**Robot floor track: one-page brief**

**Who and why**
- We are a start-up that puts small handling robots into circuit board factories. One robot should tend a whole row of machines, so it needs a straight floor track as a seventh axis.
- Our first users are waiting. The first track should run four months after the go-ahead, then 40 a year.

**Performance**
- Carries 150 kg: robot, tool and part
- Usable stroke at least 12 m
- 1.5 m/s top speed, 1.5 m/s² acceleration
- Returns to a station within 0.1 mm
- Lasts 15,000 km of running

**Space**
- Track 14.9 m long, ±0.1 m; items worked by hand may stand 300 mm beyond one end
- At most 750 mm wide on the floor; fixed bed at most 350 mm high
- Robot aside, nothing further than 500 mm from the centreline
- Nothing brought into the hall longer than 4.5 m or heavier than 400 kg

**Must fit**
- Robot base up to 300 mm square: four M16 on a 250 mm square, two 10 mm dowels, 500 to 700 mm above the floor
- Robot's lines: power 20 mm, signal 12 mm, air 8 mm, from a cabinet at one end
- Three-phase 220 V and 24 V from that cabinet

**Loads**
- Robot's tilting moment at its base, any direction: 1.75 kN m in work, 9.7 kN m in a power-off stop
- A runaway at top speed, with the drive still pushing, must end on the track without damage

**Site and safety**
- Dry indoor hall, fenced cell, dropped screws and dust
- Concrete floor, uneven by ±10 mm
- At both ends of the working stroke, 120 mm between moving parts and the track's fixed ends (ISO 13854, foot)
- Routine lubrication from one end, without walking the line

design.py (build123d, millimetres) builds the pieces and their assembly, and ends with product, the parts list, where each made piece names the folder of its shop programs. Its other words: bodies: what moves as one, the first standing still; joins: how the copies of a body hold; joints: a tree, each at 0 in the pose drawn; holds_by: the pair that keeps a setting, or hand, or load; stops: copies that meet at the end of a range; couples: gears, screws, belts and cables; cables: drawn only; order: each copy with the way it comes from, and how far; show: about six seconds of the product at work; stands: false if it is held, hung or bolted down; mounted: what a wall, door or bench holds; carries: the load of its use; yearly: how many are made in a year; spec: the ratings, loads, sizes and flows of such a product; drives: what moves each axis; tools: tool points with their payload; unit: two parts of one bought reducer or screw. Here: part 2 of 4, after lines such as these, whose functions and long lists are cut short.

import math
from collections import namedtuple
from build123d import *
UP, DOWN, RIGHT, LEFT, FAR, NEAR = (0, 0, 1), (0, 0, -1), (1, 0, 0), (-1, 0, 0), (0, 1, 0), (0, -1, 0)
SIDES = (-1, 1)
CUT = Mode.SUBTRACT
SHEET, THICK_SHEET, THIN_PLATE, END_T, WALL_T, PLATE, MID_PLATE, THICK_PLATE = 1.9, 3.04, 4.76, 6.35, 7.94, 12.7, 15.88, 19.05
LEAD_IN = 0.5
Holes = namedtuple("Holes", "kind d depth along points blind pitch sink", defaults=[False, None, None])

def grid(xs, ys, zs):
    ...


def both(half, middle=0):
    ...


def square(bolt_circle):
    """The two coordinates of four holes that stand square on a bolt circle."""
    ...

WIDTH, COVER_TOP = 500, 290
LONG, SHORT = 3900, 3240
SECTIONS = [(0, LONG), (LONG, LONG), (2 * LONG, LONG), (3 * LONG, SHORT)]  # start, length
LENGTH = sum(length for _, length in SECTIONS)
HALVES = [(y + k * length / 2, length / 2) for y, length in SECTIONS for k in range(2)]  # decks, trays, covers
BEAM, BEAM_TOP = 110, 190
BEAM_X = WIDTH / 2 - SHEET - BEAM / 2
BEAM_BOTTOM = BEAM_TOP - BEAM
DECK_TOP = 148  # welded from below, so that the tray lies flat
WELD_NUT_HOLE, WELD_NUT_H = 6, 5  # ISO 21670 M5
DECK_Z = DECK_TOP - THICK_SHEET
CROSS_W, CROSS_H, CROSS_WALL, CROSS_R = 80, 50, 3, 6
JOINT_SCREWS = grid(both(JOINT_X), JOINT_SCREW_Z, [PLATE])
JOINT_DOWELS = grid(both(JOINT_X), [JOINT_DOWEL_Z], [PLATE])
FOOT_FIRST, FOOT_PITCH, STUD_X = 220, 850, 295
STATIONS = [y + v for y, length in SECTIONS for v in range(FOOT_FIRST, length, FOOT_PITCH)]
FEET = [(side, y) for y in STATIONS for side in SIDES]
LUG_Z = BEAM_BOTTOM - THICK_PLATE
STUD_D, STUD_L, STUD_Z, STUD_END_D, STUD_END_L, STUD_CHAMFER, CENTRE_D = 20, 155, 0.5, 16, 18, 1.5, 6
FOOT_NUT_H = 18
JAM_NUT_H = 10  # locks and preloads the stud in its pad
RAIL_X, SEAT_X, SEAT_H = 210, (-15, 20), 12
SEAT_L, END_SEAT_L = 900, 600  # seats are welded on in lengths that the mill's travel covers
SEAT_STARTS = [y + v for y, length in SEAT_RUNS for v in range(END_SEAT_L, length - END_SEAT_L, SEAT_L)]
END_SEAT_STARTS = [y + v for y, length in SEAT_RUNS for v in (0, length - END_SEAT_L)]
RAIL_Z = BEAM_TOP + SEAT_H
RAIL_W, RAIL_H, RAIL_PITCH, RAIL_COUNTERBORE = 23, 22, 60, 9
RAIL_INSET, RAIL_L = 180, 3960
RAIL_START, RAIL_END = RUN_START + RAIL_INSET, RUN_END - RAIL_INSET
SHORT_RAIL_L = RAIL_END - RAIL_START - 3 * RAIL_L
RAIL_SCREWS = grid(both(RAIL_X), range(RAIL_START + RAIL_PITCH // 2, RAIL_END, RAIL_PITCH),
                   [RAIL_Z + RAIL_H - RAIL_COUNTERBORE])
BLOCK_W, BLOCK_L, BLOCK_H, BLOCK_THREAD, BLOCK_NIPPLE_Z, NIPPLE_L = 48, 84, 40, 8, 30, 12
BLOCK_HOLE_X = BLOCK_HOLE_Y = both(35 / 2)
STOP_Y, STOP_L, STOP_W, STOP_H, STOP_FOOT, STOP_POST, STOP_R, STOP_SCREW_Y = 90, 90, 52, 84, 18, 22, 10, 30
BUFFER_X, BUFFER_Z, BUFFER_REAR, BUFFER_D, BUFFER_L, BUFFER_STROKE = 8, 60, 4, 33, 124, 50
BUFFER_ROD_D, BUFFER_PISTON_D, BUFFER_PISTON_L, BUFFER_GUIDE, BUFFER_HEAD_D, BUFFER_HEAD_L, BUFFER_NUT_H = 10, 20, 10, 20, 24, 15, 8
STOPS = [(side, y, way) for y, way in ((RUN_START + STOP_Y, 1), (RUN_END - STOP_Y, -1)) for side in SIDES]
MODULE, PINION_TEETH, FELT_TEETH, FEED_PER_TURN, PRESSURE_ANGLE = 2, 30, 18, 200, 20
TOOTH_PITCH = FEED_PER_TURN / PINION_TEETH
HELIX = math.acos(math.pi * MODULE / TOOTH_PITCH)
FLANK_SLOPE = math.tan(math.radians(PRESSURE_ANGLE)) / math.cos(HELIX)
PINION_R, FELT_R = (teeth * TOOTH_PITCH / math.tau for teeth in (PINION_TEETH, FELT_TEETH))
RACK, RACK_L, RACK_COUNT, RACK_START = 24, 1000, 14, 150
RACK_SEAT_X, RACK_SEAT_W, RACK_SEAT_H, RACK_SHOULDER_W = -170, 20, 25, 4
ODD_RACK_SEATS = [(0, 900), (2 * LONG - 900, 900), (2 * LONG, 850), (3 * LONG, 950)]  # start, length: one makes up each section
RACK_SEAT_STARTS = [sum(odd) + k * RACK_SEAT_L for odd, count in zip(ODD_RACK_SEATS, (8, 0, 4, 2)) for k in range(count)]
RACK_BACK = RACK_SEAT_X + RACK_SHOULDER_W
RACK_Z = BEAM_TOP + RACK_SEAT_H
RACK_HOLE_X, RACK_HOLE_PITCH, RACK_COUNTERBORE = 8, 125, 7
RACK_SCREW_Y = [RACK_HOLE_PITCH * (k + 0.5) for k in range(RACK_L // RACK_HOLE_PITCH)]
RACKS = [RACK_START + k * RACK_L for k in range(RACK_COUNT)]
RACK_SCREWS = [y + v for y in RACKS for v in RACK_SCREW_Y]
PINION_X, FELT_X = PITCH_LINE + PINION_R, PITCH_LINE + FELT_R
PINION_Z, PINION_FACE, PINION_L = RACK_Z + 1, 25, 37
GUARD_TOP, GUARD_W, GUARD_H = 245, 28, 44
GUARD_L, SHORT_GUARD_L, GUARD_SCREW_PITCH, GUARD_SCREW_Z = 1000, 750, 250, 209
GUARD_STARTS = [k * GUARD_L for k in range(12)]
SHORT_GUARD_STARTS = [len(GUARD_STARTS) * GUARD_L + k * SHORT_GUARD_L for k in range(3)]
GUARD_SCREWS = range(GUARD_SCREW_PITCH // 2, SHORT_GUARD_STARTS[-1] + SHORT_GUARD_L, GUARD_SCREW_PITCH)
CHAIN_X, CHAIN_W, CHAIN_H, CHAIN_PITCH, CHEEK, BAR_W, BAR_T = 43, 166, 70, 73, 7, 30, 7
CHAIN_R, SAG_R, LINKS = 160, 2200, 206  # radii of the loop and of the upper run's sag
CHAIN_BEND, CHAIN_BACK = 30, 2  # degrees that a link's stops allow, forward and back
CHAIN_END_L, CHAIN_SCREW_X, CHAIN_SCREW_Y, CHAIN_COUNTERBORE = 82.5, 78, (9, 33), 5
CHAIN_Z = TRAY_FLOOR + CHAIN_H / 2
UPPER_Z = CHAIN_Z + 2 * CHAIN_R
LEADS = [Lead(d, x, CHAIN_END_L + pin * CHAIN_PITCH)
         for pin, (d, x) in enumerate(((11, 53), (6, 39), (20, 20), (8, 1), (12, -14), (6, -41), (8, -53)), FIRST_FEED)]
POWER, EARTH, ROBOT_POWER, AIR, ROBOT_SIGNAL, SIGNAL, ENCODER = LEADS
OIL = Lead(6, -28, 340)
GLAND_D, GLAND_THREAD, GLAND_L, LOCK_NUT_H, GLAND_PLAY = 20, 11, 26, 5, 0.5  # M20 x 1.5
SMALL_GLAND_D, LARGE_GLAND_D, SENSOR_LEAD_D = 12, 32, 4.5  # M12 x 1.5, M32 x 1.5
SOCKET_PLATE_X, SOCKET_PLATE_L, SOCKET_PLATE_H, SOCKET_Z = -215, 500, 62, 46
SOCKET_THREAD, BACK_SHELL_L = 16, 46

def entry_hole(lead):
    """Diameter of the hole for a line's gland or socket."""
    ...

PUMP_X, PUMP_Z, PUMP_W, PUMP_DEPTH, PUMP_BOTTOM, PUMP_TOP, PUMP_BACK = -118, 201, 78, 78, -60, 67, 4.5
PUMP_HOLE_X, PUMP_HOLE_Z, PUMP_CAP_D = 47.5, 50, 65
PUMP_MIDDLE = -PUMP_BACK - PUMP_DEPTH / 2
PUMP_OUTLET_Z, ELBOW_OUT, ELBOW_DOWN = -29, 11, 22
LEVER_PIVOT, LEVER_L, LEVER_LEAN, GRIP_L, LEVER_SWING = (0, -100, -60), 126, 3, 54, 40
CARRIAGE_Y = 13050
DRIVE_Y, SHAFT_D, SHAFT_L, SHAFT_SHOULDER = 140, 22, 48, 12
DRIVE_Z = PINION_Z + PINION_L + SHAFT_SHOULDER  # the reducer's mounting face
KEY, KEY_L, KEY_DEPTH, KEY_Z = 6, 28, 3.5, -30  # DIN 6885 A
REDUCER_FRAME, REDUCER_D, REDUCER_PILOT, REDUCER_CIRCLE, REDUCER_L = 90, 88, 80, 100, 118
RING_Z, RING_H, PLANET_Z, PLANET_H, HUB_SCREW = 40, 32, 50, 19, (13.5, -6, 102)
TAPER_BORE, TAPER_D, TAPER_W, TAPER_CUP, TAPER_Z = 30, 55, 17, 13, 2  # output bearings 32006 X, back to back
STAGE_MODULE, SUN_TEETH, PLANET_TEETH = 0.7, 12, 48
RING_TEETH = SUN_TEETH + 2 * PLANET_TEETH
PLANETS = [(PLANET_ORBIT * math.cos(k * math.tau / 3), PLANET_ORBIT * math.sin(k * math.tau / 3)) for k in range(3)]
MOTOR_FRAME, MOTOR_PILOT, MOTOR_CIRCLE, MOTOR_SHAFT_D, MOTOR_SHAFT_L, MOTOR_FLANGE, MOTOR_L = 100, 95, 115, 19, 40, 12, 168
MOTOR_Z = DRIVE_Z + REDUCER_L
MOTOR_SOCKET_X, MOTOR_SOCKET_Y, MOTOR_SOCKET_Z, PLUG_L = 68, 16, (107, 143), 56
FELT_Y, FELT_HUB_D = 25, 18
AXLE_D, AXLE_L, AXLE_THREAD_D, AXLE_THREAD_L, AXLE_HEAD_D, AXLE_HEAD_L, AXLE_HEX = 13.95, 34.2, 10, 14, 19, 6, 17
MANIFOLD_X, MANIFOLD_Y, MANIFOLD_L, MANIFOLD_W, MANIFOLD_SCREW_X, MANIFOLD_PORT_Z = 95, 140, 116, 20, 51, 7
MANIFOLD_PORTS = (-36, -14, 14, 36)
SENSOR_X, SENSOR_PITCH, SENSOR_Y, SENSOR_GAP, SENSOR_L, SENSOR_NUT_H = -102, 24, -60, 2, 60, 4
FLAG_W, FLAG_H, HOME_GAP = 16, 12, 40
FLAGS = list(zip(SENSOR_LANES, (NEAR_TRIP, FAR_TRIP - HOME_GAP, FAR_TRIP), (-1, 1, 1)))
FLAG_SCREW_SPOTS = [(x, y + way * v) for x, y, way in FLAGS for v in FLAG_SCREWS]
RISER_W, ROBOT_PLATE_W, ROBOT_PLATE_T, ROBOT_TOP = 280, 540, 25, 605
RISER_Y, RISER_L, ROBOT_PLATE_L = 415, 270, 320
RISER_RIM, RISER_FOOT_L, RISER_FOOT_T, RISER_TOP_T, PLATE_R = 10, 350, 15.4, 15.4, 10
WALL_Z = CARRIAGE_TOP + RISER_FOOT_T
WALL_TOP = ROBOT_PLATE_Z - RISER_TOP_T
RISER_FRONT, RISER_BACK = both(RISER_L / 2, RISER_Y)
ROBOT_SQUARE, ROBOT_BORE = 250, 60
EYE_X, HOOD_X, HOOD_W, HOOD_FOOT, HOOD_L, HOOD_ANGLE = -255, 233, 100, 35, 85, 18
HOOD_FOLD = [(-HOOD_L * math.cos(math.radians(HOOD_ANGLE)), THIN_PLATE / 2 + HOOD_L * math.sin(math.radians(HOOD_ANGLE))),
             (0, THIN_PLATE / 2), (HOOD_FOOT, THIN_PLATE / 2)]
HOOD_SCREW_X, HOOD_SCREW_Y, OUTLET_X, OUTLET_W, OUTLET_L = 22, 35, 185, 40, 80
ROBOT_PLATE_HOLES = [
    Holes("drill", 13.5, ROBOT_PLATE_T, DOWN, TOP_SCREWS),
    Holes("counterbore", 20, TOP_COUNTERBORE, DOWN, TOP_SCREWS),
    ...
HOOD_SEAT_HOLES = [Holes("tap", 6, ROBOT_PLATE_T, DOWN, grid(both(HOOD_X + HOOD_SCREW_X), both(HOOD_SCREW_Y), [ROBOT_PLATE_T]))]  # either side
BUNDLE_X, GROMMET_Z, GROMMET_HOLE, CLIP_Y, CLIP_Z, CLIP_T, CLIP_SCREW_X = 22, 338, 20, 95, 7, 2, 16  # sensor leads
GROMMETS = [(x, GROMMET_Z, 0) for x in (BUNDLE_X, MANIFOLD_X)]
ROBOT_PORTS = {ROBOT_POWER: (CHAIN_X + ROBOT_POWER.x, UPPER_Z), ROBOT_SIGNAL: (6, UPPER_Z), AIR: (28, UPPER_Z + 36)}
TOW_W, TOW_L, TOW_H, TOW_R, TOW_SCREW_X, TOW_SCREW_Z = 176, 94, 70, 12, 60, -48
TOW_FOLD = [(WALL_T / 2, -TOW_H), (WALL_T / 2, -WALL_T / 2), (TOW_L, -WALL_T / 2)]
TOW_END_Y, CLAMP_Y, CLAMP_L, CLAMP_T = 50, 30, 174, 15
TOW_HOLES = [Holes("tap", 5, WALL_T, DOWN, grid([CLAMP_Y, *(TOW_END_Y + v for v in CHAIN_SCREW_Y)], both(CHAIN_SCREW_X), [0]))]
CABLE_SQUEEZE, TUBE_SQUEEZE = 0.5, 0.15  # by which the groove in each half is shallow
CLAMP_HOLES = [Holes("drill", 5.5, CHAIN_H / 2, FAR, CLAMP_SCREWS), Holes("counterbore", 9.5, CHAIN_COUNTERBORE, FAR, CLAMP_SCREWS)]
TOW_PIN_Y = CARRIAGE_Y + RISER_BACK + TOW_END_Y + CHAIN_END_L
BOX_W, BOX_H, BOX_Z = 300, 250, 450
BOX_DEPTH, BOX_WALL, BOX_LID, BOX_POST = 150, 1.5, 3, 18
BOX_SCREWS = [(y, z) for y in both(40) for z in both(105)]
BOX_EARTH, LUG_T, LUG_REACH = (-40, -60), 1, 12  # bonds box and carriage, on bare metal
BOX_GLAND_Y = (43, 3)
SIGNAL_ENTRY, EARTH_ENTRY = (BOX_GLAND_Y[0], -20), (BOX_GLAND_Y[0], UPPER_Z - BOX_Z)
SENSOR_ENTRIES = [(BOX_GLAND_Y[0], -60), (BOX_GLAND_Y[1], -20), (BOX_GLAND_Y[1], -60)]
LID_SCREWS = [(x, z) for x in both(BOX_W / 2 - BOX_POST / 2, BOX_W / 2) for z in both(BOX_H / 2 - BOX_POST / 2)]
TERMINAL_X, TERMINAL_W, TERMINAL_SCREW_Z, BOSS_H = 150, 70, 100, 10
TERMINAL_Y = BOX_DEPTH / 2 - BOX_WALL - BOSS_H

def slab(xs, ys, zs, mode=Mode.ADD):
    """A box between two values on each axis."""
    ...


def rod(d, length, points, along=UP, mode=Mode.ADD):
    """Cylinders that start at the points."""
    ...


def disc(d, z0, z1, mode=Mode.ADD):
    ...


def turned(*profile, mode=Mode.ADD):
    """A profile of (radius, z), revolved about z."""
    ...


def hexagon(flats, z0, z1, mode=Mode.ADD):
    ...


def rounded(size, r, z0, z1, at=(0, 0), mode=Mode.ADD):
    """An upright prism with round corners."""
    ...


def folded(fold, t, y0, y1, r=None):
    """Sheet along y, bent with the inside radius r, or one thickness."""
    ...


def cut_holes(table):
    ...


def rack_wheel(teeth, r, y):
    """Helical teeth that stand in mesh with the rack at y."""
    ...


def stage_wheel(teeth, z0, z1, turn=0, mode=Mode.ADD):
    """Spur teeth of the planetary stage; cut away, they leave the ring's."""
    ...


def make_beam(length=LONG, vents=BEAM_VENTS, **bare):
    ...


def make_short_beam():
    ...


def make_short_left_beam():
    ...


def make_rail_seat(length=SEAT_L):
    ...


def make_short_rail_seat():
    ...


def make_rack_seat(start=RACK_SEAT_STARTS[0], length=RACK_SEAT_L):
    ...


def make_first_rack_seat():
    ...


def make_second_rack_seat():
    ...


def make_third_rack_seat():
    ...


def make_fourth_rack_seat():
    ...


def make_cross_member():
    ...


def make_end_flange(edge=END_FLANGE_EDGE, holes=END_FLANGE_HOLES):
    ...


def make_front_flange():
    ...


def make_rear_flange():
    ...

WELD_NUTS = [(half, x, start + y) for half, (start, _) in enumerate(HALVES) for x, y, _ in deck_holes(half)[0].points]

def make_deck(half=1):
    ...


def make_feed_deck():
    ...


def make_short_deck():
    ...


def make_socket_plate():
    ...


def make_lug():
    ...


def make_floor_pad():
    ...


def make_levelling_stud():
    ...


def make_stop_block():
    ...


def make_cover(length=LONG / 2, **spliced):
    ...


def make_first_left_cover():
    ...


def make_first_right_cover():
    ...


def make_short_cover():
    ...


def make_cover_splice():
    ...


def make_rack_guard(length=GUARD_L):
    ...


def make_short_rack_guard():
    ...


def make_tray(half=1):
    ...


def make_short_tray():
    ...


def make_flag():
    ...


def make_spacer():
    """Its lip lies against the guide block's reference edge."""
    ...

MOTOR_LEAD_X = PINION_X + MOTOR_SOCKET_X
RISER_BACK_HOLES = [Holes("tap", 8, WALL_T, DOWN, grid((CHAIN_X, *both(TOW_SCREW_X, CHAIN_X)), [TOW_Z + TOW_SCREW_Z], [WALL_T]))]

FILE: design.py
RISER_SIDE_HOLES = [Holes("tap", 6, WALL_T, DOWN, [(y, BOX_Z + z, WALL_T) for y, z in (*BOX_SCREWS, BOX_EARTH)])]


def make_riser_front():
    with BuildPart() as part:
        slab(both(RISER_W / 2 - WALL_T), (WALL_Z, WALL_TOP), (0, WALL_T))
        rounded((40, 76), PLATE_R, 0, WALL_T, (MOTOR_LEAD_X, MOTOR_Z + sum(MOTOR_SOCKET_Z) / 2), CUT)
        rod(GROMMET_HOLE, WALL_T, GROMMETS, mode=CUT)
        for lead, (x, z) in ROBOT_PORTS.items():
            rod(entry_hole(lead), WALL_T, [(x, z, 0)], mode=CUT)
    return part.part


def make_riser_back():
    with BuildPart() as part:
        slab(both(RISER_W / 2 - WALL_T), (WALL_Z, WALL_TOP), (0, WALL_T))
        rounded((CHAIN_W - 4 * CHEEK, 50), PLATE_R, 0, WALL_T, (CHAIN_X, UPPER_Z), CUT)
        cut_holes(RISER_BACK_HOLES)
    return part.part


def make_riser_side():
    with BuildPart() as part:
        slab(both(RISER_L / 2), (WALL_Z, WALL_TOP), (0, WALL_T))
        rounded((80, 160), PLATE_R, 0, WALL_T, (sum(BOX_GLAND_Y) / 2, BOX_Z), CUT)  # for the glands; on the left a hand hole
        cut_holes(RISER_SIDE_HOLES)
    return part.part


def make_robot_plate():
    with BuildPart() as part:
        rounded((ROBOT_PLATE_W, ROBOT_PLATE_L), PLATE_R, 0, ROBOT_PLATE_T)
        rounded((OUTLET_W, OUTLET_L), PLATE_R, 0, ROBOT_PLATE_T, (OUTLET_X, 0), CUT)
        disc(ROBOT_BORE, 0, ROBOT_PLATE_T, CUT)
        cut_holes(ROBOT_PLATE_HOLES + HOOD_SEAT_HOLES)
    return part.part


HOOD_HOLES = [Holes("drill", 6.6, THIN_PLATE, UP, grid([HOOD_SCREW_X], both(HOOD_SCREW_Y), [0]))]


def make_cable_hood():
    with BuildPart() as part:
        folded(HOOD_FOLD, THIN_PLATE, *both(HOOD_W / 2))
        cut_holes(HOOD_HOLES)
    return part.part


TOW_WALL_HOLES = [Holes("drill", 9, WALL_T, RIGHT, grid([0], (0, *both(TOW_SCREW_X)), [TOW_SCREW_Z]))]


def make_towing_bracket():
    with BuildPart() as part:
        folded(TOW_FOLD, WALL_T, *both(TOW_W / 2), TOW_R)
        cut_holes(TOW_WALL_HOLES + TOW_HOLES)
    return part.part


def make_cable_clamp():
    with BuildPart() as part:
        with BuildSketch() as outline:
            Rectangle(CLAMP_L, CHAIN_H / 2, align=(Align.CENTER, Align.MAX))
            fillet(outline.vertices(), 2)
            for lead in (*LEADS, OIL):
                with Locations((lead.x, TUBE_SQUEEZE if lead is OIL else CABLE_SQUEEZE)):
                    Circle(lead.d / 2, mode=CUT)
        extrude(amount=CLAMP_T / 2, both=True)
        cut_holes(CLAMP_HOLES)
    return part.part


# ================================================================ Bought: guides, rack, pinions
def rail_section(play=0):
    w = RAIL_W / 2 + play
    half = [(w - 1, 0), (w, 1), (w, 6 + play), (w - 3, 9 + play), (w - 3, 13 - play), (w, 16 - play), (w, 19.5 + play),
            (w - 2.5, RAIL_H + play)]
    with BuildSketch(Plane.XZ) as section:
        Polygon(*half, *[(-x, z) for x, z in reversed(half)], align=None)
    return section.sketch


def make_rail(length=RAIL_L):
    spots = grid([0], range(RAIL_PITCH // 2, length, RAIL_PITCH), [RAIL_H])
    with BuildPart() as part:
        extrude(rail_section(), length, dir=FAR)
        cut_holes([Holes("drill", 7, RAIL_H, DOWN, spots), Holes("counterbore", 11, RAIL_COUNTERBORE, DOWN, spots)])
    return part.part


def make_guide_block():
    with BuildPart() as part:
        slab(both(23.5), both(BLOCK_L / 2), (5.5, BLOCK_H - 1))  # ball returns and wipers
        slab(both(BLOCK_W / 2), both(29), (5.5, BLOCK_H))
        extrude(rail_section(0.03), BLOCK_L, both=True, mode=CUT)
        rod(6, BLOCK_THREAD, grid(BLOCK_HOLE_X, BLOCK_HOLE_Y, [BLOCK_H]), DOWN, CUT)
        rod(9, NIPPLE_L, [(0, BLOCK_L / 2, BLOCK_NIPPLE_Z)], FAR)
        rod(4, NIPPLE_L, [(0, BLOCK_L / 2, BLOCK_NIPPLE_Z)], FAR, CUT)
    return part.part


def make_rack():
    pitch_x, lean = RACK - MODULE, RACK * math.tan(HELIX)
    tooth = [(pitch_x + h, TOOTH_PITCH / 2 + flank * (TOOTH_PITCH / 4 - h * FLANK_SLOPE))
             for flank, h in ((-1, -1.25 * MODULE), (-1, MODULE), (1, MODULE), (1, -1.25 * MODULE))]
    teeth = [(x, y + k * TOOTH_PITCH) for k in range(round(RACK_L / TOOTH_PITCH)) for x, y in tooth]
    first, last, root = 0.1, RACK_L - 0.1, tooth[0][0]
    screws = grid([RACK_HOLE_X], RACK_SCREW_Y, [RACK])
    with BuildPart() as part:
        with BuildSketch(Plane((0, -lean / 2, 0))):
            Polygon((0, first), (root, first), *teeth, (root, last), (0, last), align=None)
        extrude(amount=math.hypot(RACK, lean), dir=Vector(0, lean, RACK).normalized())
        chamfer(part.edges().filter_by(Axis.Y).group_by(Axis.X)[0].sort_by(Axis.Z)[0], 1)
        cut_holes([Holes("drill", 7, RACK, DOWN, screws), Holes("counterbore", 11, RACK_COUNTERBORE, DOWN, screws)])
    return part.part


def make_pinion():
    r = SHAFT_D / 2
    with BuildPart() as part:
        rack_wheel(PINION_TEETH, PINION_R, CARRIAGE_Y + DRIVE_Y)
        disc(40, PINION_FACE, PINION_L)
        turned((0, 0), (r, 0), (r, PINION_L - LEAD_IN), (r + LEAD_IN, PINION_L), (0, PINION_L), mode=CUT)
        slab((0, r + 2.8), both(KEY / 2), (0, PINION_L), CUT)
    return part.part


def make_felt_pinion():
    with BuildPart() as part:
        rack_wheel(FELT_TEETH, FELT_R, CARRIAGE_Y + FELT_Y)
        disc(FELT_HUB_D, PINION_FACE, AXLE_L - 0.4)
        disc(AXLE_D + 0.05, 0, AXLE_L, CUT)
    return part.part


def key_shape(mode):
    with BuildSketch(Plane.YZ.offset(SHAFT_D / 2 - KEY_DEPTH)) as outline, Locations((0, KEY_Z)):
        SlotOverall(KEY_L, KEY, rotation=90)
    extrude(outline.sketch, KEY, mode=mode)


def make_key():
    with BuildPart() as part:
        key_shape(Mode.ADD)
    return part.part


# ================================================================ Bought: planetary reducer, from its mounting face
def make_reducer_housing():
    r, seat, low, high = REDUCER_PILOT / 2 - 0.01, TAPER_D / 2, TAPER_Z + TAPER_W, RING_Z - TAPER_W
    with BuildPart() as part:
        turned((0, -6), (r - 1, -6), (r, -5), (r, 0), (0, 0))
        rounded((REDUCER_FRAME, REDUCER_FRAME), 8, 0, 12)
        disc(REDUCER_D, 12, RING_Z)
        turned((0, -6), (seat, -6), (seat, low), (24, low), (24, high), (seat, high), (seat, RING_Z), (0, RING_Z), mode=CUT)
        rod(6, 12, grid(square(REDUCER_CIRCLE), square(REDUCER_CIRCLE), [0]), mode=CUT)
    return part.part


def make_ring_gear():
    with BuildPart() as part:
        disc(REDUCER_D, RING_Z, RING_Z + RING_H)
        stage_wheel(RING_TEETH, RING_Z, RING_Z + RING_H, mode=CUT)
    return part.part


def make_reducer_flange():
    with BuildPart() as part:
        disc(REDUCER_D, RING_Z + RING_H, 92)
        rounded((MOTOR_FRAME, MOTOR_FRAME), 6, 92, REDUCER_L)
        disc(44, RING_Z + RING_H, REDUCER_L, CUT)
        disc(MOTOR_PILOT, REDUCER_L - 4, REDUCER_L, CUT)
        rod(8, 18, grid(square(MOTOR_CIRCLE), square(MOTOR_CIRCLE), [REDUCER_L]), DOWN, CUT)
        rod(9, MOTOR_FRAME / 2, [HUB_SCREW], NEAR, CUT)  # a key reaches the clamping hub here
    return part.part


def make_planet_carrier():
    r = SHAFT_D / 2
    with BuildPart() as part:
        turned((0, 22 - SHAFT_L), (4, 22 - SHAFT_L), (4, -SHAFT_L), (r - 1, -SHAFT_L), (r, 1 - SHAFT_L), (r, -SHAFT_SHOULDER), (14.98, -SHAFT_SHOULDER),
               (14.98, 1.05), (17, 1.05), (17, 1.95), (14.98, 1.95),  # circlip under the lower bearing
               (14.98, RING_Z + 0.05), (18, RING_Z + 0.05), (18, RING_Z + 1), (33, RING_Z + 1), (33, PLANET_Z - 0.2), (0, PLANET_Z - 0.2))
        rod(11.95, PLANET_H + 1, [(x, y, PLANET_Z - 0.8) for x, y in PLANETS])
        rod(16, 1.5, [(x, y, PLANET_Z + PLANET_H + 0.2) for x, y in PLANETS])
        key_shape(CUT)
    return part.part


def make_planet():
    with BuildPart() as part:
        stage_wheel(PLANET_TEETH, 0, PLANET_H)
        disc(12, 0, PLANET_H, CUT)
    return part.part


def make_sun_gear():
    with BuildPart() as part:
        stage_wheel(SUN_TEETH, PLANET_Z, 73, math.pi / SUN_TEETH)
        disc(40, 73, 110)
        disc(MOTOR_SHAFT_D, REDUCER_L - MOTOR_SHAFT_L, 110, CUT)
        slab((0, 20), both(0.75), (90, 110), CUT)  # the clamping hub's slit
        rod(9, 20, [HUB_SCREW], NEAR, CUT)
        rod(5.5, -HUB_SCREW[1], [HUB_SCREW], FAR, CUT)
        rod(5, 24, [HUB_SCREW], FAR, CUT)
    return part.part


def make_output_seal():
    """Radial shaft seal 30 x 55 x 7; its lip is drawn into the shaft."""
    with BuildPart() as part:
        turned((15.5, 0), (27.65, 0), (27.65, 7), (26, 7), (26, 2), (16.8, 2), (16.8, 6), (15.3, 6), (14.3, 4.8), (15.5, 2))
    return part.part


def make_output_bearing():
    """A taper roller bearing, from the back face of its cone."""
    a, b, cup = TAPER_BORE / 2, TAPER_D / 2, TAPER_W - TAPER_CUP
    with BuildPart() as part:
        turned((a, 0), ((a + b) / 2, 0), (b - 2, cup), (b, cup), (b, TAPER_W), (a, TAPER_W))
        turned((a + 3, TAPER_W - 0.5), (b - 4, TAPER_W - 0.5), (b - 4, TAPER_W), (a + 3, TAPER_W), mode=CUT)
    return part.part


def make_bearing(bore, outside, width):
    """A sealed ball bearing."""
    a, b, step = bore / 2, outside / 2, (outside - bore) / 8
    with BuildPart() as part:
        turned((a, 0), (b, 0), (b, width), (a, width))
        for z in (0, width):
            turned((a + step, z - 0.5), (b - step, z - 0.5), (b - step, z + 0.5), (a + step, z + 0.5), mode=CUT)
    return part.part


# ================================================================ Bought: servo motor, from its flange
def make_motor_housing():
    r = MOTOR_PILOT / 2 - 0.01
    with BuildPart() as part:
        rounded((MOTOR_FRAME, MOTOR_FRAME), 6, 0, MOTOR_L)
        for x, y, _ in grid(both(MOTOR_FRAME / 2), both(MOTOR_FRAME / 2), [0]):
            rounded((35, 35), 9, MOTOR_FLANGE, MOTOR_L, (x, y), CUT)
        turned((0, -3), (r - LEAD_IN, -3), (r, LEAD_IN - 3), (r, 0), (0, 0))
        turned((0, -3), (11, -3), (11, 2), (23.5, 2), (23.5, 18), (44, 18), (44, 148), (23.5, 148), (23.5, 164), (11, 164),
               (11, MOTOR_L), (0, MOTOR_L), mode=CUT)
        rod(9, MOTOR_FLANGE, grid(square(MOTOR_CIRCLE), square(MOTOR_CIRCLE), [0]), mode=CUT)
        for z in MOTOR_SOCKET_Z:  # angled M23 sockets
            slab((MOTOR_FRAME / 2, MOTOR_SOCKET_X + 13), (-13, MOTOR_SOCKET_Y), both(13, z))
            rod(23, 10, [(MOTOR_SOCKET_X, MOTOR_SOCKET_Y, z)], FAR)
    return part.part


def make_motor_stator():
    with BuildPart() as part:
        turned((29, 21), (41, 21), (41, 32), (44, 32), (44, 104), (41, 104), (41, 115), (29, 115), (29, 104), (26, 104), (26, 32), (29, 32))
    return part.part


def make_motor_rotor():
    r = MOTOR_SHAFT_D / 2
    with BuildPart() as part:
        turned((0, -MOTOR_SHAFT_L), (r - 1, -MOTOR_SHAFT_L), (r, 1 - MOTOR_SHAFT_L), (r, -3), (9.98, -3), (9.98, 16.05), (13, 16.05),
               (13, 149.95), (9.98, 149.95), (9.98, 165), (4, 165), (4, 178), (0, 178))
        disc(50.6, 32, 104)  # magnets
        disc(70, 120, 124)  # brake disc
        disc(36, 175, 176)  # code disc
    return part.part


def make_motor_brake():
    with BuildPart() as part:
        turned((20, 117), (44, 117), (44, 148), (15, 148), (15, 124.2), (37, 124.2), (37, 119.8), (20, 119.8))
    return part.part


def make_encoder_board():
    with BuildPart() as part:
        disc(62, 180, 181.6)
        rod(5, 180 - MOTOR_L, grid(both(18), both(18), [MOTOR_L]))
        slab((10, 18), both(4), (177, 180))
        slab(both(6), both(6), (181.6, 183))
    return part.part


def make_encoder_cap():
    with BuildPart() as part:
        disc(82, MOTOR_L, MOTOR_L + 26)
        fillet(part.edges().sort_by(Axis.Z)[-1], 5)
        disc(76, MOTOR_L, MOTOR_L + 22, CUT)
    return part.part


def make_motor_plug():
    with BuildPart() as part:
        turned((11.5, 0), (14, 0), (14, 18), (12, 19), (12, 44), (9, PLUG_L), (5.5, PLUG_L), (5.5, 40), (0, 40), (0, 10), (11.5, 10))
    return part.part


# ================================================================ Bought: cable chain
def cheek(x0, x1, y, reach):
    """A side plate, round about the pin at y, with a straight part toward y + reach."""
    rod(CHAIN_H, x1 - x0, [(x0, y, 0)], RIGHT)
    slab((x0, x1), (y, y + reach), both(CHAIN_H / 2))


def make_chain_link(eye=True, pin=True):
    """Outer cheeks with eyes at y = 0, inner cheeks with pins one pitch on. An end piece has screw blocks for one of them."""
    outer, inner, top, middle = CHAIN_W / 2, CHAIN_W / 2 - 2 * CHEEK, CHAIN_H / 2, CHAIN_PITCH / 2
    split, stop_r = outer - CHEEK, 23
    with BuildPart() as part:
        slab((inner, outer), both(BAR_W / 2, middle), both(top))
        for present, end, way in ((eye, CHAIN_PITCH - CHAIN_END_L, 1), (pin, CHAIN_END_L, -1)):
            if not present:
                slab((inner, outer + 3), (end, middle), both(top))
                rod(5, 4, grid([CHAIN_SCREW_X], [end], both(18)), (0, way, 0), CUT)  # for fixing by the end face
                spots = [(CHAIN_SCREW_X, end + way * v, way * top) for v in CHAIN_SCREW_Y]
        if eye:
            cheek(split + 0.1, outer, 0, middle)
            rod(CHAIN_H + 0.6, CHEEK + 0.1, [(inner, 0, 0)], RIGHT, CUT)
            rod(20.2, CHEEK, [(split, 0, 0)], RIGHT, CUT)
            with BuildSketch(Plane.YZ.offset(split)):  # the stop peg's track
                with BuildLine(mode=Mode.PRIVATE):
                    track = CenterArc((0, 0), stop_r, 180 - CHAIN_BEND, CHAIN_BEND + CHAIN_BACK)
                SlotArc(track, 8.2)
            extrude(amount=4, dir=RIGHT, mode=CUT)
        if pin:
            rod(CHAIN_H + 0.6, 2 * CHEEK, [(split - 0.1, CHAIN_PITCH, 0)], RIGHT, CUT)
            cheek(inner, split - 0.1, CHAIN_PITCH, -middle)
            rod(20, 2 * CHEEK - 1, [(inner, CHAIN_PITCH, 0)], RIGHT)
            rod(8, CHEEK + 3.5, [(inner, CHAIN_PITCH - stop_r, 0)], RIGHT)
        for face, way in ((top, -1), (4 - top, 1)):  # crossbars: grooved outside, ribbed inside, a clip at each end
            slab((0, inner), both(BAR_W / 2, middle), (face, face + way * BAR_T))
            with BuildSketch(Plane.XY.offset(face)):
                Polygon((inner - 6, middle - BAR_W / 2), *[(inner, y) for y in both(BAR_W / 2 + 6, middle)], (inner - 6, middle + BAR_W / 2), align=None)
            extrude(amount=way * (BAR_T + 3))
            slab((52, 57), both(3, middle), (face, face + way * 3), CUT)
            slab((46, 50), both(6, middle), (face + way * 4, face + way * BAR_T), CUT)
            for y in both(7, middle):
                slab((0, 44), both(0.75, y), (face, face + way), CUT)
                for xs in ((0, 13), (16, 42)):
                    slab(xs, both(5, y), (face + way * 3, face + way * BAR_T), CUT)
        if not (eye and pin):
            along = DOWN if pin else UP
            cut_holes([Holes("drill", 5.5, CHAIN_H, along, spots), Holes("counterbore", 9.5, CHAIN_COUNTERBORE, along, spots)])
        mirror(about=Plane.YZ)
    return part.part


def chain_path(loop_y, tow_y, s):
    """(y, z) at the length s: along the tray, round the loop, down onto the lower run and up to the carriage."""
    span, drop = loop_y - tow_y, 2 * CHAIN_R - CHAIN_H - 0.5
    dip = min(math.acos(1 - drop / (2 * SAG_R)), math.asin(span / (4 * SAG_R)))
    sag, glide = SAG_R * dip, max(span - 4 * SAG_R * math.sin(dip), 0)
    y, z, heading = 0, CHAIN_Z, 0
    for length, r in ((loop_y, None), (math.pi * CHAIN_R, CHAIN_R), (sag, SAG_R), (sag, -SAG_R), (glide, None), (sag, -SAG_R), (sag, SAG_R),
                      (math.inf, None)):
        run = min(s, length)
        if r:
            y += r * (math.sin(heading + run / r) - math.sin(heading))
            z -= r * (math.cos(heading + run / r) - math.cos(heading))
            heading += run / r
        else:
            y += run * math.cos(heading)
        s -= run
    return y, z


def chain_pins(travel):
    """(y, z) of every pin."""
    tow_y = TOW_PIN_Y + travel

    def laid(loop_y):
        s, pins = CHAIN_END_L, [(CHAIN_END_L, CHAIN_Z)]
        for _ in range(LINKS):
            while (short := CHAIN_PITCH - math.dist(pin := chain_path(loop_y, tow_y, s), pins[-1])) > 1e-7:
                s += short
            pins.append(pin)
        return pins

    loop_y = (CHAIN_END_L + LINKS * CHAIN_PITCH - math.pi * CHAIN_R + tow_y) / 2
    for _ in range(6):
        loop_y += (tow_y - laid(loop_y)[-1][0]) / 2
    return laid(loop_y)


def chain_slopes(travel):
    pins = chain_pins(travel)
    return [90 + math.degrees(math.atan2(a[0] - b[0], b[1] - a[1])) for a, b in zip(pins, pins[1:])]


def chain_bends(travel):
    """The angle at each pin."""
    slopes = chain_slopes(travel)
    return [b - a for a, b in zip([0, *slopes], [*slopes, 180])]


PINS, SLOPES, BENDS = chain_pins(0), chain_slopes(0), chain_bends(0)


# ================================================================ Bought: oil pump, from the end plate's face
def make_pump_plate():
    with BuildPart() as part:
        with BuildSketch(Plane.XZ):
            Rectangle(PUMP_W - 8, 2 * PUMP_HOLE_Z)
            with Locations((0, -PUMP_HOLE_Z), (0, PUMP_HOLE_Z)):
                SlotCenterToCenter(2 * PUMP_HOLE_X, 17)
        extrude(amount=PUMP_BACK)
        rod(6.6, PUMP_BACK, grid(both(PUMP_HOLE_X), [0], both(PUMP_HOLE_Z)), NEAR, CUT)
    return part.part


def make_pump_tank():
    front = -PUMP_BACK - PUMP_DEPTH
    lid_screws = grid(both(PUMP_W / 2 - 5), both(PUMP_DEPTH / 2 - 5, PUMP_MIDDLE), [PUMP_TOP])
    with BuildPart() as part:
        rounded((PUMP_W, PUMP_DEPTH), 3, PUMP_BOTTOM, PUMP_TOP, (0, PUMP_MIDDLE))
        rounded((PUMP_W - 6, PUMP_DEPTH - 6), 14, PUMP_BOTTOM + 4, PUMP_TOP - 3, (0, PUMP_MIDDLE), CUT)
        rod(26, PUMP_DEPTH, [(0, front, PUMP_OUTLET_Z)], FAR)  # cylinder
        rod(16, PUMP_W / 2, [(0, PUMP_MIDDLE, PUMP_OUTLET_Z)], RIGHT)
        rod(10, 9, [(PUMP_W / 2, PUMP_MIDDLE, PUMP_OUTLET_Z)], LEFT, CUT)
        rod(20, PUMP_DEPTH - 12, [(0, front + 6, PUMP_OUTLET_Z)], FAR, CUT)
        for way, length in ((DOWN, 14), (RIGHT, PUMP_W / 2)):  # suction and delivery ports
            rod(4, length, [(0, PUMP_MIDDLE, PUMP_OUTLET_Z)], way, CUT)
        rod(54, 10, [(0, PUMP_MIDDLE, PUMP_TOP)])  # filler neck
        rod(48, 14, [(0, PUMP_MIDDLE, PUMP_TOP - 4)], mode=CUT)
        rod(6, 0.8, lid_screws)
        for x, y, z in lid_screws:
            slab(both(2, x), both(0.4, y), (z, z + 1), CUT)
            slab(both(0.4, x), both(2, y), (z, z + 1), CUT)
        rod(11, 14, [(18, front, PUMP_BOTTOM + 12)], NEAR)  # stroke screw
    return part.part

def make_pump_cap():
    r = PUMP_CAP_D / 2
    with BuildPart() as part:
        with BuildSketch(Plane.XZ):
            with BuildLine():
                Polyline((0, 22), (0, 10), (27, 10), (27, 0), (r, 0), (r, 11), (r - 2, 11), (r - 2, 14))
                TangentArc((0, 22), (r - 2, 14), tangent=(1, 0))
            make_face()
        revolve(axis=Axis.Z)
        with PolarLocations(r + 0.6, 36):
            Cylinder(1.8, 22, mode=CUT)
    return part.part


def make_pump_gauge():
    """The oil window, the plunger's boss and the lever's fork."""
    front, (_, y, z) = -PUMP_BACK - PUMP_DEPTH, LEVER_PIVOT
    with BuildPart() as part:
        with BuildSketch(Plane.XZ.offset(-front)), Locations((0, -4)):
            SlotOverall(108, 24, rotation=90)
        extrude(amount=3)
        rod(16, 8, [(0, front, PUMP_OUTLET_Z)], NEAR)
        slab(both(8), (y, front), (z - 4, z + 8))
        rod(16, 16, [(-8, y, z)], RIGHT)
        slab(both(4.1), (y - 9, front - 3), both(9, z), CUT)
        rod(5.9, 20, [(-10, y, z)], RIGHT)
    return part.part


def make_pump_lever():
    with BuildPart() as part:
        with BuildSketch(Plane.YZ):
            with Locations((0, LEVER_L / 2 - 10)):
                SlotOverall(LEVER_L, 13, rotation=90)
            Circle(3, mode=CUT)
        extrude(amount=4, both=True)
    return part.part


def make_pump_grip():
    with BuildPart() as part:
        turned((0, LEVER_L - GRIP_L), (8.2, LEVER_L - GRIP_L), (10.5, LEVER_L), (0, LEVER_L))
        fillet(part.edges().sort_by(Axis.Z)[-1], 8)
        add(make_pump_lever(), mode=CUT)
    return part.part


def make_oil_elbow(tube):
    """Its M10 stem points to -z, the tube leaves along +x."""
    with BuildPart() as part:
        disc(10, -7, 0)
        hexagon(12, 0, 4)
        slab(both(5.5), both(5.5), (4, ELBOW_OUT + 5.5))
        rod(9, ELBOW_DOWN, [(0, 0, ELBOW_OUT)], RIGHT)
        with BuildSketch(Plane.YZ.offset(ELBOW_DOWN - 11)), Locations((0, ELBOW_OUT)):
            RegularPolygon(6, 6, major_radius=False)
        extrude(amount=11)
        disc(3, -7, ELBOW_OUT, CUT)
        rod(tube, ELBOW_DOWN + 2, [(-2, 0, ELBOW_OUT)], RIGHT, CUT)
    return part.part


def make_oil_distributor():
    half = MANIFOLD_W / 2
    with BuildPart() as part:
        slab(both(MANIFOLD_L / 2), both(half), (0, MANIFOLD_W))
        for ports, way in ((MANIFOLD_PORTS, FAR), (MANIFOLD_PORTS[:1], NEAR)):  # metering valves
            rod(10, half + NIPPLE_L, grid(ports, [0], [MANIFOLD_PORT_Z]), way)
        rod(12, NIPPLE_L, [(0, 0, MANIFOLD_W)])
        for ports, way in ((MANIFOLD_PORTS, FAR), (MANIFOLD_PORTS[:1], NEAR)):
            rod(4, half + NIPPLE_L, grid(ports, [0], [MANIFOLD_PORT_Z]), way, CUT)
        disc(OIL.d, MANIFOLD_PORT_Z, MANIFOLD_W + NIPPLE_L, CUT)
        rod(7, 84, [(-42, 0, MANIFOLD_PORT_Z)], RIGHT, CUT)
        rod(6.6, MANIFOLD_W, grid(both(MANIFOLD_SCREW_X), [0], [0]), mode=CUT)
    return part.part


# ================================================================ Bought: electrics
def make_junction_box():
    front, back = BOX_LID - BOX_DEPTH / 2, BOX_DEPTH / 2
    bosses = grid([TERMINAL_X], [TERMINAL_Y], both(TERMINAL_SCREW_Z))
    with BuildPart() as part:
        slab((0, BOX_W), (front, back), both(BOX_H / 2))
        fillet(part.edges().filter_by(Axis.Y), 3)
        slab((BOX_WALL, BOX_W - BOX_WALL), (front, back - BOX_WALL), both(BOX_H / 2 - BOX_WALL), CUT)
        for x, z in LID_SCREWS:
            slab(both(BOX_POST / 2 - 1, x), (front, front + 12), both(BOX_POST / 2 - 1, z))
        rod(5, 12, [(x, front, z) for x, z in LID_SCREWS], FAR, CUT)
        rod(12, BOSS_H, bosses, FAR)
        rod(5, BOSS_H, bosses, FAR, CUT)
        rod(6.6, BOX_WALL, [(0, y, z) for y, z in (*BOX_SCREWS, BOX_EARTH)], RIGHT, CUT)
        for d, entries in ((GLAND_D, (SIGNAL_ENTRY, EARTH_ENTRY)), (SMALL_GLAND_D, SENSOR_ENTRIES)):
            rod(d + GLAND_PLAY, BOX_WALL, [(0, y, z) for y, z in entries], RIGHT, CUT)
        rod(16, 3, grid([OUTLET_X - RISER_W / 2], both(20), [BOX_H / 2]))  # blanked M12 entries for a gripper's sensor leads
    return part.part


def make_box_lid():
    with BuildPart() as part:
        slab((0, BOX_W), (-BOX_DEPTH / 2, BOX_LID - BOX_DEPTH / 2), both(BOX_H / 2))
        fillet(part.edges().filter_by(Axis.Y), 3)
        rod(5.5, BOX_LID, [(x, -BOX_DEPTH / 2, z) for x, z in LID_SCREWS], FAR, CUT)
    return part.part


def make_terminal_strip():
    """Two-tier terminals on a 35 mm top-hat rail (EN 60715) that runs along z."""
    half = TERMINAL_W / 2
    with BuildPart() as part:
        slab(both(13.5), (-7.5, 0), both(TERMINAL_SCREW_Z + 10))
        slab(both(17.5), (-7.5, -6.5), both(TERMINAL_SCREW_Z + 10))
        slab(both(12.5), (-7.5, -1), both(TERMINAL_SCREW_Z + 10), CUT)
        with BuildSketch(*[Plane.XY.offset(z - 3.8) for z in range(-84, 85, 8)]):
            Polygon((half, -7.5), (-half, -7.5), (-half, -68), (-20, -68), (-20, -76), (20, -76), (20, -68), (half, -68), align=None)
        extrude(amount=7.6, dir=UP)
        rod(5.5, 1, grid([0], [0], both(TERMINAL_SCREW_Z)), NEAR, CUT)
    return part.part


def make_gland(cable, d=GLAND_D):
    r = d / 2
    with BuildPart() as part:
        turned((0, -GLAND_THREAD), (r, -GLAND_THREAD), (r, 20), (r + 1.5, 20), (r - 2, GLAND_L), (0, GLAND_L))
        hexagon(d + 4, 0, 4)
        hexagon(d + 4, 8, 20)
        disc(cable, -GLAND_THREAD, GLAND_L, CUT)
        disc(d - 4, -GLAND_THREAD, 12, CUT)
    return part.part


def make_socket(pins, cable, thread=GLAND_D, shell=23):
    """A bulkhead coupler: its sealed back shell closes over the cores, clamps the screen and grips the sheath."""
    r, ring = thread / 2 - 1, shell / 2 - 5.5
    with BuildPart() as part:
        turned((0, -BACK_SHELL_L), (r - 1, -BACK_SHELL_L), (r, 4 - BACK_SHELL_L), (r, -SOCKET_THREAD), (r + 1, -SOCKET_THREAD), (r + 1, 0), (0, 0))
        hexagon(shell + 4, 0, 4)
        disc(shell, 4, 24)
        disc(shell - 4, 10, 24, CUT)
        disc(cable, -BACK_SHELL_L, -4, CUT)
        slab((shell / 2 - 3, shell / 2 - 1.5), both(1), (10, 24))  # key
        with Locations((0, 0, 14)), PolarLocations(ring, pins):
            Cylinder(0.8, 8)
    return part.part


def make_outlet(pins, cable, thread=GLAND_D, shell=23):
    """The same coupler with touch-proof contacts, for the end of a line that gives current."""
    with BuildPart() as part:
        add(make_socket(pins, cable, thread, shell))
        disc(shell - 7, 10, 22)
        with Locations((0, 0, 18)), PolarLocations(shell / 2 - 5.5, pins):
            Cylinder(0.9, 8, mode=CUT)
    return part.part


def make_air_union():
    with BuildPart() as part:
        disc(GLAND_D, -SOCKET_THREAD, 0)
        disc(15, -SOCKET_THREAD - 4, 12)
        hexagon(22, 0, 6)
        disc(AIR.d, -SOCKET_THREAD - 4, 12, CUT)
    return part.part


def make_sensor():
    with BuildPart() as part:
        turned((0, 0), (5.2, 0), (5.2, 1), (6, 1), (6, 50), (5, 50), (5, SENSOR_L), (2.25, SENSOR_L), (2.25, 54), (0, 54))
    return part.part


# ================================================================ Bought: buffers and fasteners
def make_buffer():
    front = BUFFER_L - BUFFER_GUIDE
    with BuildPart() as part:
        disc(BUFFER_D, 0, BUFFER_L)
        chamfer(part.edges().filter_by(GeomType.CIRCLE), 1)
        disc(BUFFER_PISTON_D + 0.1, front - BUFFER_PISTON_L - BUFFER_STROKE - 2, front, CUT)
        disc(BUFFER_ROD_D + 0.1, front, BUFFER_L, CUT)
    return part.part


def make_buffer_rod():
    front, head = BUFFER_L - BUFFER_GUIDE, BUFFER_L + BUFFER_STROKE
    with BuildPart() as part:
        disc(BUFFER_PISTON_D, front - BUFFER_PISTON_L, front)
        disc(BUFFER_ROD_D, front, head)
        disc(BUFFER_HEAD_D, head, head + BUFFER_HEAD_L)
        chamfer(part.edges().sort_by(Axis.Z)[-1], 1)
    return part.part


def make_eye_bolt():
    with BuildPart() as part:
        with Locations((0, 0, 23)):
            Torus(17.5, 5, rotation=(0, 90, 0))
        turned((0, -17), (5, -17), (5, 0), (12.5, 0), (12.5, 4), (9, 8), (0, 8))
    return part.part


def shank(d, length):
    turned((0, -length), (d / 2 - 0.6, -length), (d / 2, 0.6 - length), (d / 2, 0), (0, 0))


def make_cap_screw(d, length):
    head, key = {5: (8.5, 4), 6: (10, 5), 8: (13, 6), 10: (16, 8), 12: (18, 10)}[d]
    with BuildPart() as part:
        shank(d, length)
        turned((0, 0), (head / 2, 0), (head / 2, 0.9 * d), (head / 2 - 0.09 * d, d), (0, d))
        hexagon(key, 0.45 * d, d, CUT)
    return part.part


def make_button_screw(d, length):
    r, high, key = 0.95 * d, 0.55 * d, {4: 2.5, 5: 3}[d]
    with BuildPart() as part:
        with BuildSketch(Plane.XZ):
            with BuildLine():
                Polyline((0.4 * r, high), (0, high), (0, 0), (r, 0), (r, 0.15 * high))
                ThreePointArc((r, 0.15 * high), (0.75 * r, 0.65 * high), (0.4 * r, high))
            make_face()
        revolve(axis=Axis.Z)
        shank(d, length)
        hexagon(key, 0.4 * high, high, CUT)
    return part.part


def make_nut(d, flats, high):
    corner = flats / math.sqrt(3)
    bevel = (corner - flats / 2) * math.tan(math.radians(30))
    with BuildPart() as part:
        hexagon(flats, 0, high)
        turned((d / 2, 0), (flats / 2 - 0.2, 0), (corner + 0.2, bevel + 0.2), (corner + 0.2, high - bevel - 0.2), (flats / 2 - 0.2, high),
               (d / 2, high), mode=Mode.INTERSECT)
    return part.part


def make_washer(bore, outside, t):
    with BuildPart() as part:
        turned((bore / 2, 0), (outside / 2, 0), (outside / 2, t), (bore / 2, t))
    return part.part


def make_dowel(d, length, thread=None):
    with BuildPart() as part:
        disc(d, 0, length)
        chamfer(part.edges().filter_by(GeomType.CIRCLE), d / 10)
        if thread:
            disc(thread, length - 2 * thread, length, CUT)
    return part.part


def make_countersunk_screw(d, length):
    r = 1.12 * d
    with BuildPart() as part:
        shank(d, length)
        turned((0, -r), (r, 0), (0, 0))
        hexagon(0.6 * d, -0.44 * d, 0, CUT)
    return part.part


def make_push_screw():
    with BuildPart() as part:
        shank(6, 35)
        hexagon(10, 0, 4)
    return part.part


def make_weld_nut():
    with BuildPart() as part:
        hexagon(8, -WELD_NUT_H, 0)
        disc(15.5, -2, 0)
        disc(5, -WELD_NUT_H, 0, CUT)
    return part.part


def make_grommet():
    r = GROMMET_HOLE / 2
    with BuildPart() as part:
        turned((5.5, -2.5), (r, -2.5), (r + 2, 0), (r, 0), (r, WALL_T), (r + 2, WALL_T), (r, WALL_T + 2.5), (5.5, WALL_T + 2.5))
    return part.part


def make_cable_clip():
    with BuildPart() as part:
        slab((0, CLIP_SCREW_X + 7), both(6), (0, CLIP_T))
        rod(2 * CLIP_Z - 0.4, 12, [(0, -6, CLIP_Z)], FAR)
        rod(10, 12, [(0, -6, CLIP_Z)], FAR, CUT)
        rod(6.4, CLIP_T, [(CLIP_SCREW_X, 0, 0)], mode=CUT)
    return part.part


def make_earth_lug():
    with BuildPart() as part:
        disc(12, 0, LUG_T)
        slab(both(3.5), (0, LUG_REACH), (0, LUG_T))
        rod(EARTH.d + 2, 12, [(0, LUG_REACH, 0)])
        rod(EARTH.d, 10, [(0, LUG_REACH, 2)], mode=CUT)
        disc(6.4, 0, LUG_T, CUT)
    return part.part


# ================================================================ Assembly
def at(x, y, z, way=UP, turn=0):
    """A place whose z points along way. Its x is the product's x, or y where way lies across the bed."""
    return Plane((x, y, z), x_dir=FAR if way[0] else RIGHT, z_dir=way).location * Rot(0, 0, turn)


def riding(x, y, z, way=UP, turn=0):
    """A place on the carriage."""
    return at(x, CARRIAGE_Y + y, z, way, turn)


def handed(side, x, y, z, length=0):
    """A right-hand piece, turned end for end on the left."""
    return at(x, y, z) if side > 0 else at(-x, y + length, z, turn=180)


WASHER_T, LOCK_WASHER_T, SPRING_WASHER_T, NUT_H = 1.6, 2.5, 1.5, 5.2
PUMP = at(PUMP_X, -END_T, PUMP_Z)
LEVER = PUMP * Location(LEVER_PIVOT, (LEVER_LEAN, 0, 0))
REDUCER, MOTOR = riding(PINION_X, DRIVE_Y, DRIVE_Z), riding(PINION_X, DRIVE_Y, MOTOR_Z)
BOX = riding(RISER_W / 2, RISER_Y, BOX_Z)
BUFFERS = [at(side * (RAIL_X + BUFFER_X), y + way * (BUFFER_REAR - STOP_Y), RAIL_Z + BUFFER_Z, (0, way, 0)) for side, y, way in STOPS]
FEEDS = {lead: at(CHAIN_X + lead.x, lead.y, DECK_Z, DOWN) for lead in LEADS}
SOCKETS = {lead: at(SOCKET_PLATE_X, lead.y, SOCKET_Z, LEFT) for lead in LEADS if lead is not EARTH}
OUTLETS = {lead: riding(x, RISER_FRONT, z, NEAR) for lead, (x, z) in ROBOT_PORTS.items()}
BOX_ENTRIES = {SIGNAL: BOX * at(0, *SIGNAL_ENTRY, LEFT), EARTH: BOX * at(0, *EARTH_ENTRY, LEFT)}
SENSORS_IN = [BOX * at(0, *entry, LEFT) for entry in SENSOR_ENTRIES]
LOCK_NUTS = [(lead, place * Pos(0, 0, -wall - LOCK_NUT_H))
             for places, wall in ((SOCKETS, THIN_PLATE), (FEEDS, THICK_SHEET + SHEET), (BOX_ENTRIES, BOX_WALL), (OUTLETS, WALL_T))
             for lead, place in places.items()]
EARTH_POINTS = [at(SOCKET_PLATE_X + THIN_PLATE, EARTH.y, SOCKET_Z, RIGHT), BOX * at(BOX_WALL, *BOX_EARTH, RIGHT)]  # on bare metal
EARTH_HEAD = Pos(0, 0, LUG_T + WASHER_T + SPRING_WASHER_T)
SITE_EARTH = at(SOCKET_PLATE_X, EARTH.y, SOCKET_Z, LEFT)  # the stud's free end takes the site's bonding conductor

if __name__ == "__main__":
    beam, rail_seat, short_rail_seat = make_beam(), make_rail_seat(), make_short_rail_seat()
    cross_member, front_flange, rear_flange, lug = make_cross_member(), make_front_flange(), make_rear_flange(), make_lug()
    deck, short_deck, tray, short_tray = make_deck(), make_short_deck(), make_tray(), make_short_tray()
    cover, short_cover, splice = make_cover(), make_short_cover(), make_cover_splice()
    guard, short_guard, flag, end_flange = make_rack_guard(), make_short_rack_guard(), make_flag(), make_end_flange()
    pad, stud, stop_block, buffer = make_floor_pad(), make_levelling_stud(), make_stop_block(), make_buffer()
    rail, short_rail, rack, block, spacer = make_rail(), make_rail(SHORT_RAIL_L), make_rack(), make_guide_block(), make_spacer()
    link, clamp, riser_side, planet, sensor = make_chain_link(), make_cable_clamp(), make_riser_side(), make_planet(), make_sensor()
    output_bearing, motor_bearing, plug = make_output_bearing(), make_bearing(20, 47, 14), make_motor_plug()
    rack_seat, signal_gland = make_rack_seat(), make_gland(ENCODER.d)
    sensor_gland, small_lock_nut = make_gland(SENSOR_LEAD_D, SMALL_GLAND_D), make_nut(SMALL_GLAND_D, 17, LOCK_NUT_H)
    foot_nut, lock_nut = make_nut(STUD_D, 30, FOOT_NUT_H), make_nut(GLAND_D, 24, LOCK_NUT_H)
    sensor_nut, nut, weld_nut, grommet = make_nut(12, 17, SENSOR_NUT_H), make_nut(6, 10, NUT_H), make_weld_nut(), make_grommet()
    washer, cradle_washer, box_washer = (make_washer(*size, WASHER_T) for size in ((6.4, 12), (8.4, 16), (6.4, 18)))
    jam_nut, large_lock_nut = make_nut(STUD_D, 30, JAM_NUT_H), make_nut(LARGE_GLAND_D, 36, LOCK_NUT_H)
    buffer_rod, buffer_nut = make_buffer_rod(), make_nut(BUFFER_D, 41, BUFFER_NUT_H)
    air_union, earth_lug, spring_washer = make_air_union(), make_earth_lug(), make_washer(6.4, 14, SPRING_WASHER_T)
    flag_screw, push_screw = make_countersunk_screw(5, 20), make_push_screw()
    joint_dowel, spacer_dowel, riser_dowel = make_dowel(10, 24, thread=6), make_dowel(6, 20), make_dowel(8, 24)
    cap = {size: make_cap_screw(*size) for size in ((5, 16), (5, 75), (6, 10), (6, 12), (6, 16), (6, 20), (6, 25), (6, 30), (8, 16),
                                                    (8, 20), (8, 25), (8, 30), (10, 30), (12, 25), (12, 35))}
    button = {size: make_button_screw(*size) for size in ((4, 6), (4, 8), (5, 8), (5, 10))}

    assembly = Compound(children=[
        # Feet
        *[handed(side, STUD_X, y, 0) * pad for side, y in FEET],  # Floor pad
        *[at(side * STUD_X, y, STUD_Z) * stud for side, y in FEET],  # Levelling stud
        *[at(side * STUD_X, y, z) * foot_nut for z in (LUG_Z - FOOT_NUT_H, BEAM_BOTTOM) for side, y in FEET],  # Foot nut
        *[at(side * STUD_X, y, THICK_PLATE) * jam_nut for side, y in FEET],  # Jam nut
        # Bed
        *[handed(side, BEAM_X, y, BEAM_TOP, LONG) * beam for y, _ in SECTIONS[:3] for side in SIDES],  # Beam
        handed(-1, BEAM_X, SECTIONS[3][0], BEAM_TOP, SHORT) * make_short_left_beam(),  # Short left beam-1
        handed(1, BEAM_X, SECTIONS[3][0], BEAM_TOP) * make_short_beam(),  # Short beam-1
        *[handed(side, RAIL_X, y, BEAM_TOP, SEAT_L) * rail_seat for y in SEAT_STARTS for side in SIDES],  # Rail seat
        *[handed(side, RAIL_X, y, BEAM_TOP, END_SEAT_L) * short_rail_seat for y in END_SEAT_STARTS for side in SIDES],  # Short rail seat
        *[at(RACK_SEAT_X, y, BEAM_TOP) * rack_seat for y in RACK_SEAT_STARTS],  # Rack seat
        at(RACK_SEAT_X, ODD_RACK_SEATS[0][0], BEAM_TOP) * make_first_rack_seat(),  # First rack seat-1
        at(RACK_SEAT_X, ODD_RACK_SEATS[1][0], BEAM_TOP) * make_second_rack_seat(),  # Second rack seat-1
        at(RACK_SEAT_X, ODD_RACK_SEATS[2][0], BEAM_TOP) * make_third_rack_seat(),  # Third rack seat-1
        at(RACK_SEAT_X, ODD_RACK_SEATS[3][0], BEAM_TOP) * make_fourth_rack_seat(),  # Fourth rack seat-1
        *[at(0, y, DECK_Z - CROSS_H / 2) * cross_member for y in STATIONS],  # Cross member
        *[handed(side, STUD_X, y, LUG_Z) * lug for side, y in FEET],  # Lug
        *[at(0, y + PLATE, 0, NEAR) * front_flange for y, _ in SECTIONS[1:]],  # Front flange
        *[at(0, y, 0, NEAR) * rear_flange for y, _ in SECTIONS[1:]],  # Rear flange
        *[at(0, y, 0, NEAR) * end_flange for y in (PLATE, LENGTH)],  # End flange
        at(0, 0, DECK_Z) * make_feed_deck(),  # Feed deck-1
        *[at(0, y, DECK_Z) * deck for y, _ in HALVES[1:6]],  # Deck
        *[at(0, y, DECK_Z) * short_deck for y, _ in HALVES[6:]],  # Short deck
        at(SOCKET_PLATE_X, AIR.y, BEAM_BOTTOM, RIGHT) * make_socket_plate(),  # Socket plate-1
        *[at(x, y, DECK_Z) * weld_nut for _, x, y in WELD_NUTS],  # Weld nut
        *[at(x, y - PLATE, z, NEAR) * cap[12, 25] for y, _ in SECTIONS[1:] for x, z, _ in JOINT_SCREWS],  # Joint screw
        *[at(x, y + 12, z, NEAR) * joint_dowel for y, _ in SECTIONS[1:] for x, z, _ in JOINT_DOWELS],  # Joint dowel
        # Rack, rails and stops
        *[at(RACK_BACK, y, RACK_Z) * rack for y in RACKS],  # Rack
        *[at(RACK_BACK + RACK_HOLE_X, y, RACK_Z + RACK - RACK_COUNTERBORE) * cap[6, 30] for y in RACK_SCREWS],  # Rack screw
        *[at(RACK_SEAT_X, y, GUARD_TOP) * guard for y in GUARD_STARTS],  # Rack guard
        *[at(RACK_SEAT_X, y, GUARD_TOP) * short_guard for y in SHORT_GUARD_STARTS],  # Short rack guard
        *[at(RACK_SEAT_X - SHEET, y, GUARD_SCREW_Z, LEFT) * button[4, 8] for y in GUARD_SCREWS],  # Guard screw
        *[at(x, RAIL_START + k * RAIL_L, RAIL_Z) * rail for k in range(3) for x in both(RAIL_X)],  # Rail
        *[at(x, RAIL_START + 3 * RAIL_L, RAIL_Z) * short_rail for x in both(RAIL_X)],  # Short rail
        *[at(*spot) * cap[6, 25] for spot in RAIL_SCREWS],  # Rail screw
        *[handed(side, RAIL_X, y, RAIL_Z) * stop_block for side, y, _ in STOPS],  # Stop block
        *[at(side * RAIL_X, y + v, RAIL_Z + STOP_FOOT) * cap[10, 30] for side, y, _ in STOPS for v in both(STOP_SCREW_Y)],  # Stop screw
        *[place * buffer for place in BUFFERS],  # Buffer
        *[place * buffer_rod for place in BUFFERS],  # Buffer rod
        *[place * Pos(0, 0, STOP_Y - BUFFER_REAR + z) * buffer_nut for z in (STOP_POST / 2, -STOP_POST / 2 - BUFFER_NUT_H) for place in BUFFERS],  # Buffer nut
        *[at(x, y, DECK_TOP, turn=90 * way) * flag for x, y, way in FLAGS],  # Flag
        *[at(x, y, DECK_TOP + FLAG_H) * flag_screw for x, y in FLAG_SCREW_SPOTS],  # Flag screw
        # Covers, end plates and pump
        handed(-1, WIDTH / 2, 0, COVER_TOP, LONG / 2) * make_first_left_cover(),  # First left cover-1
        handed(1, WIDTH / 2, 0, COVER_TOP) * make_first_right_cover(),  # First right cover-1
        *[handed(side, WIDTH / 2, y, COVER_TOP, length) * cover for side in SIDES for y, length in HALVES[1:6]],  # Cover
        *[handed(side, WIDTH / 2, y, COVER_TOP, length) * short_cover for side in SIDES for y, length in HALVES[6:]],  # Short cover
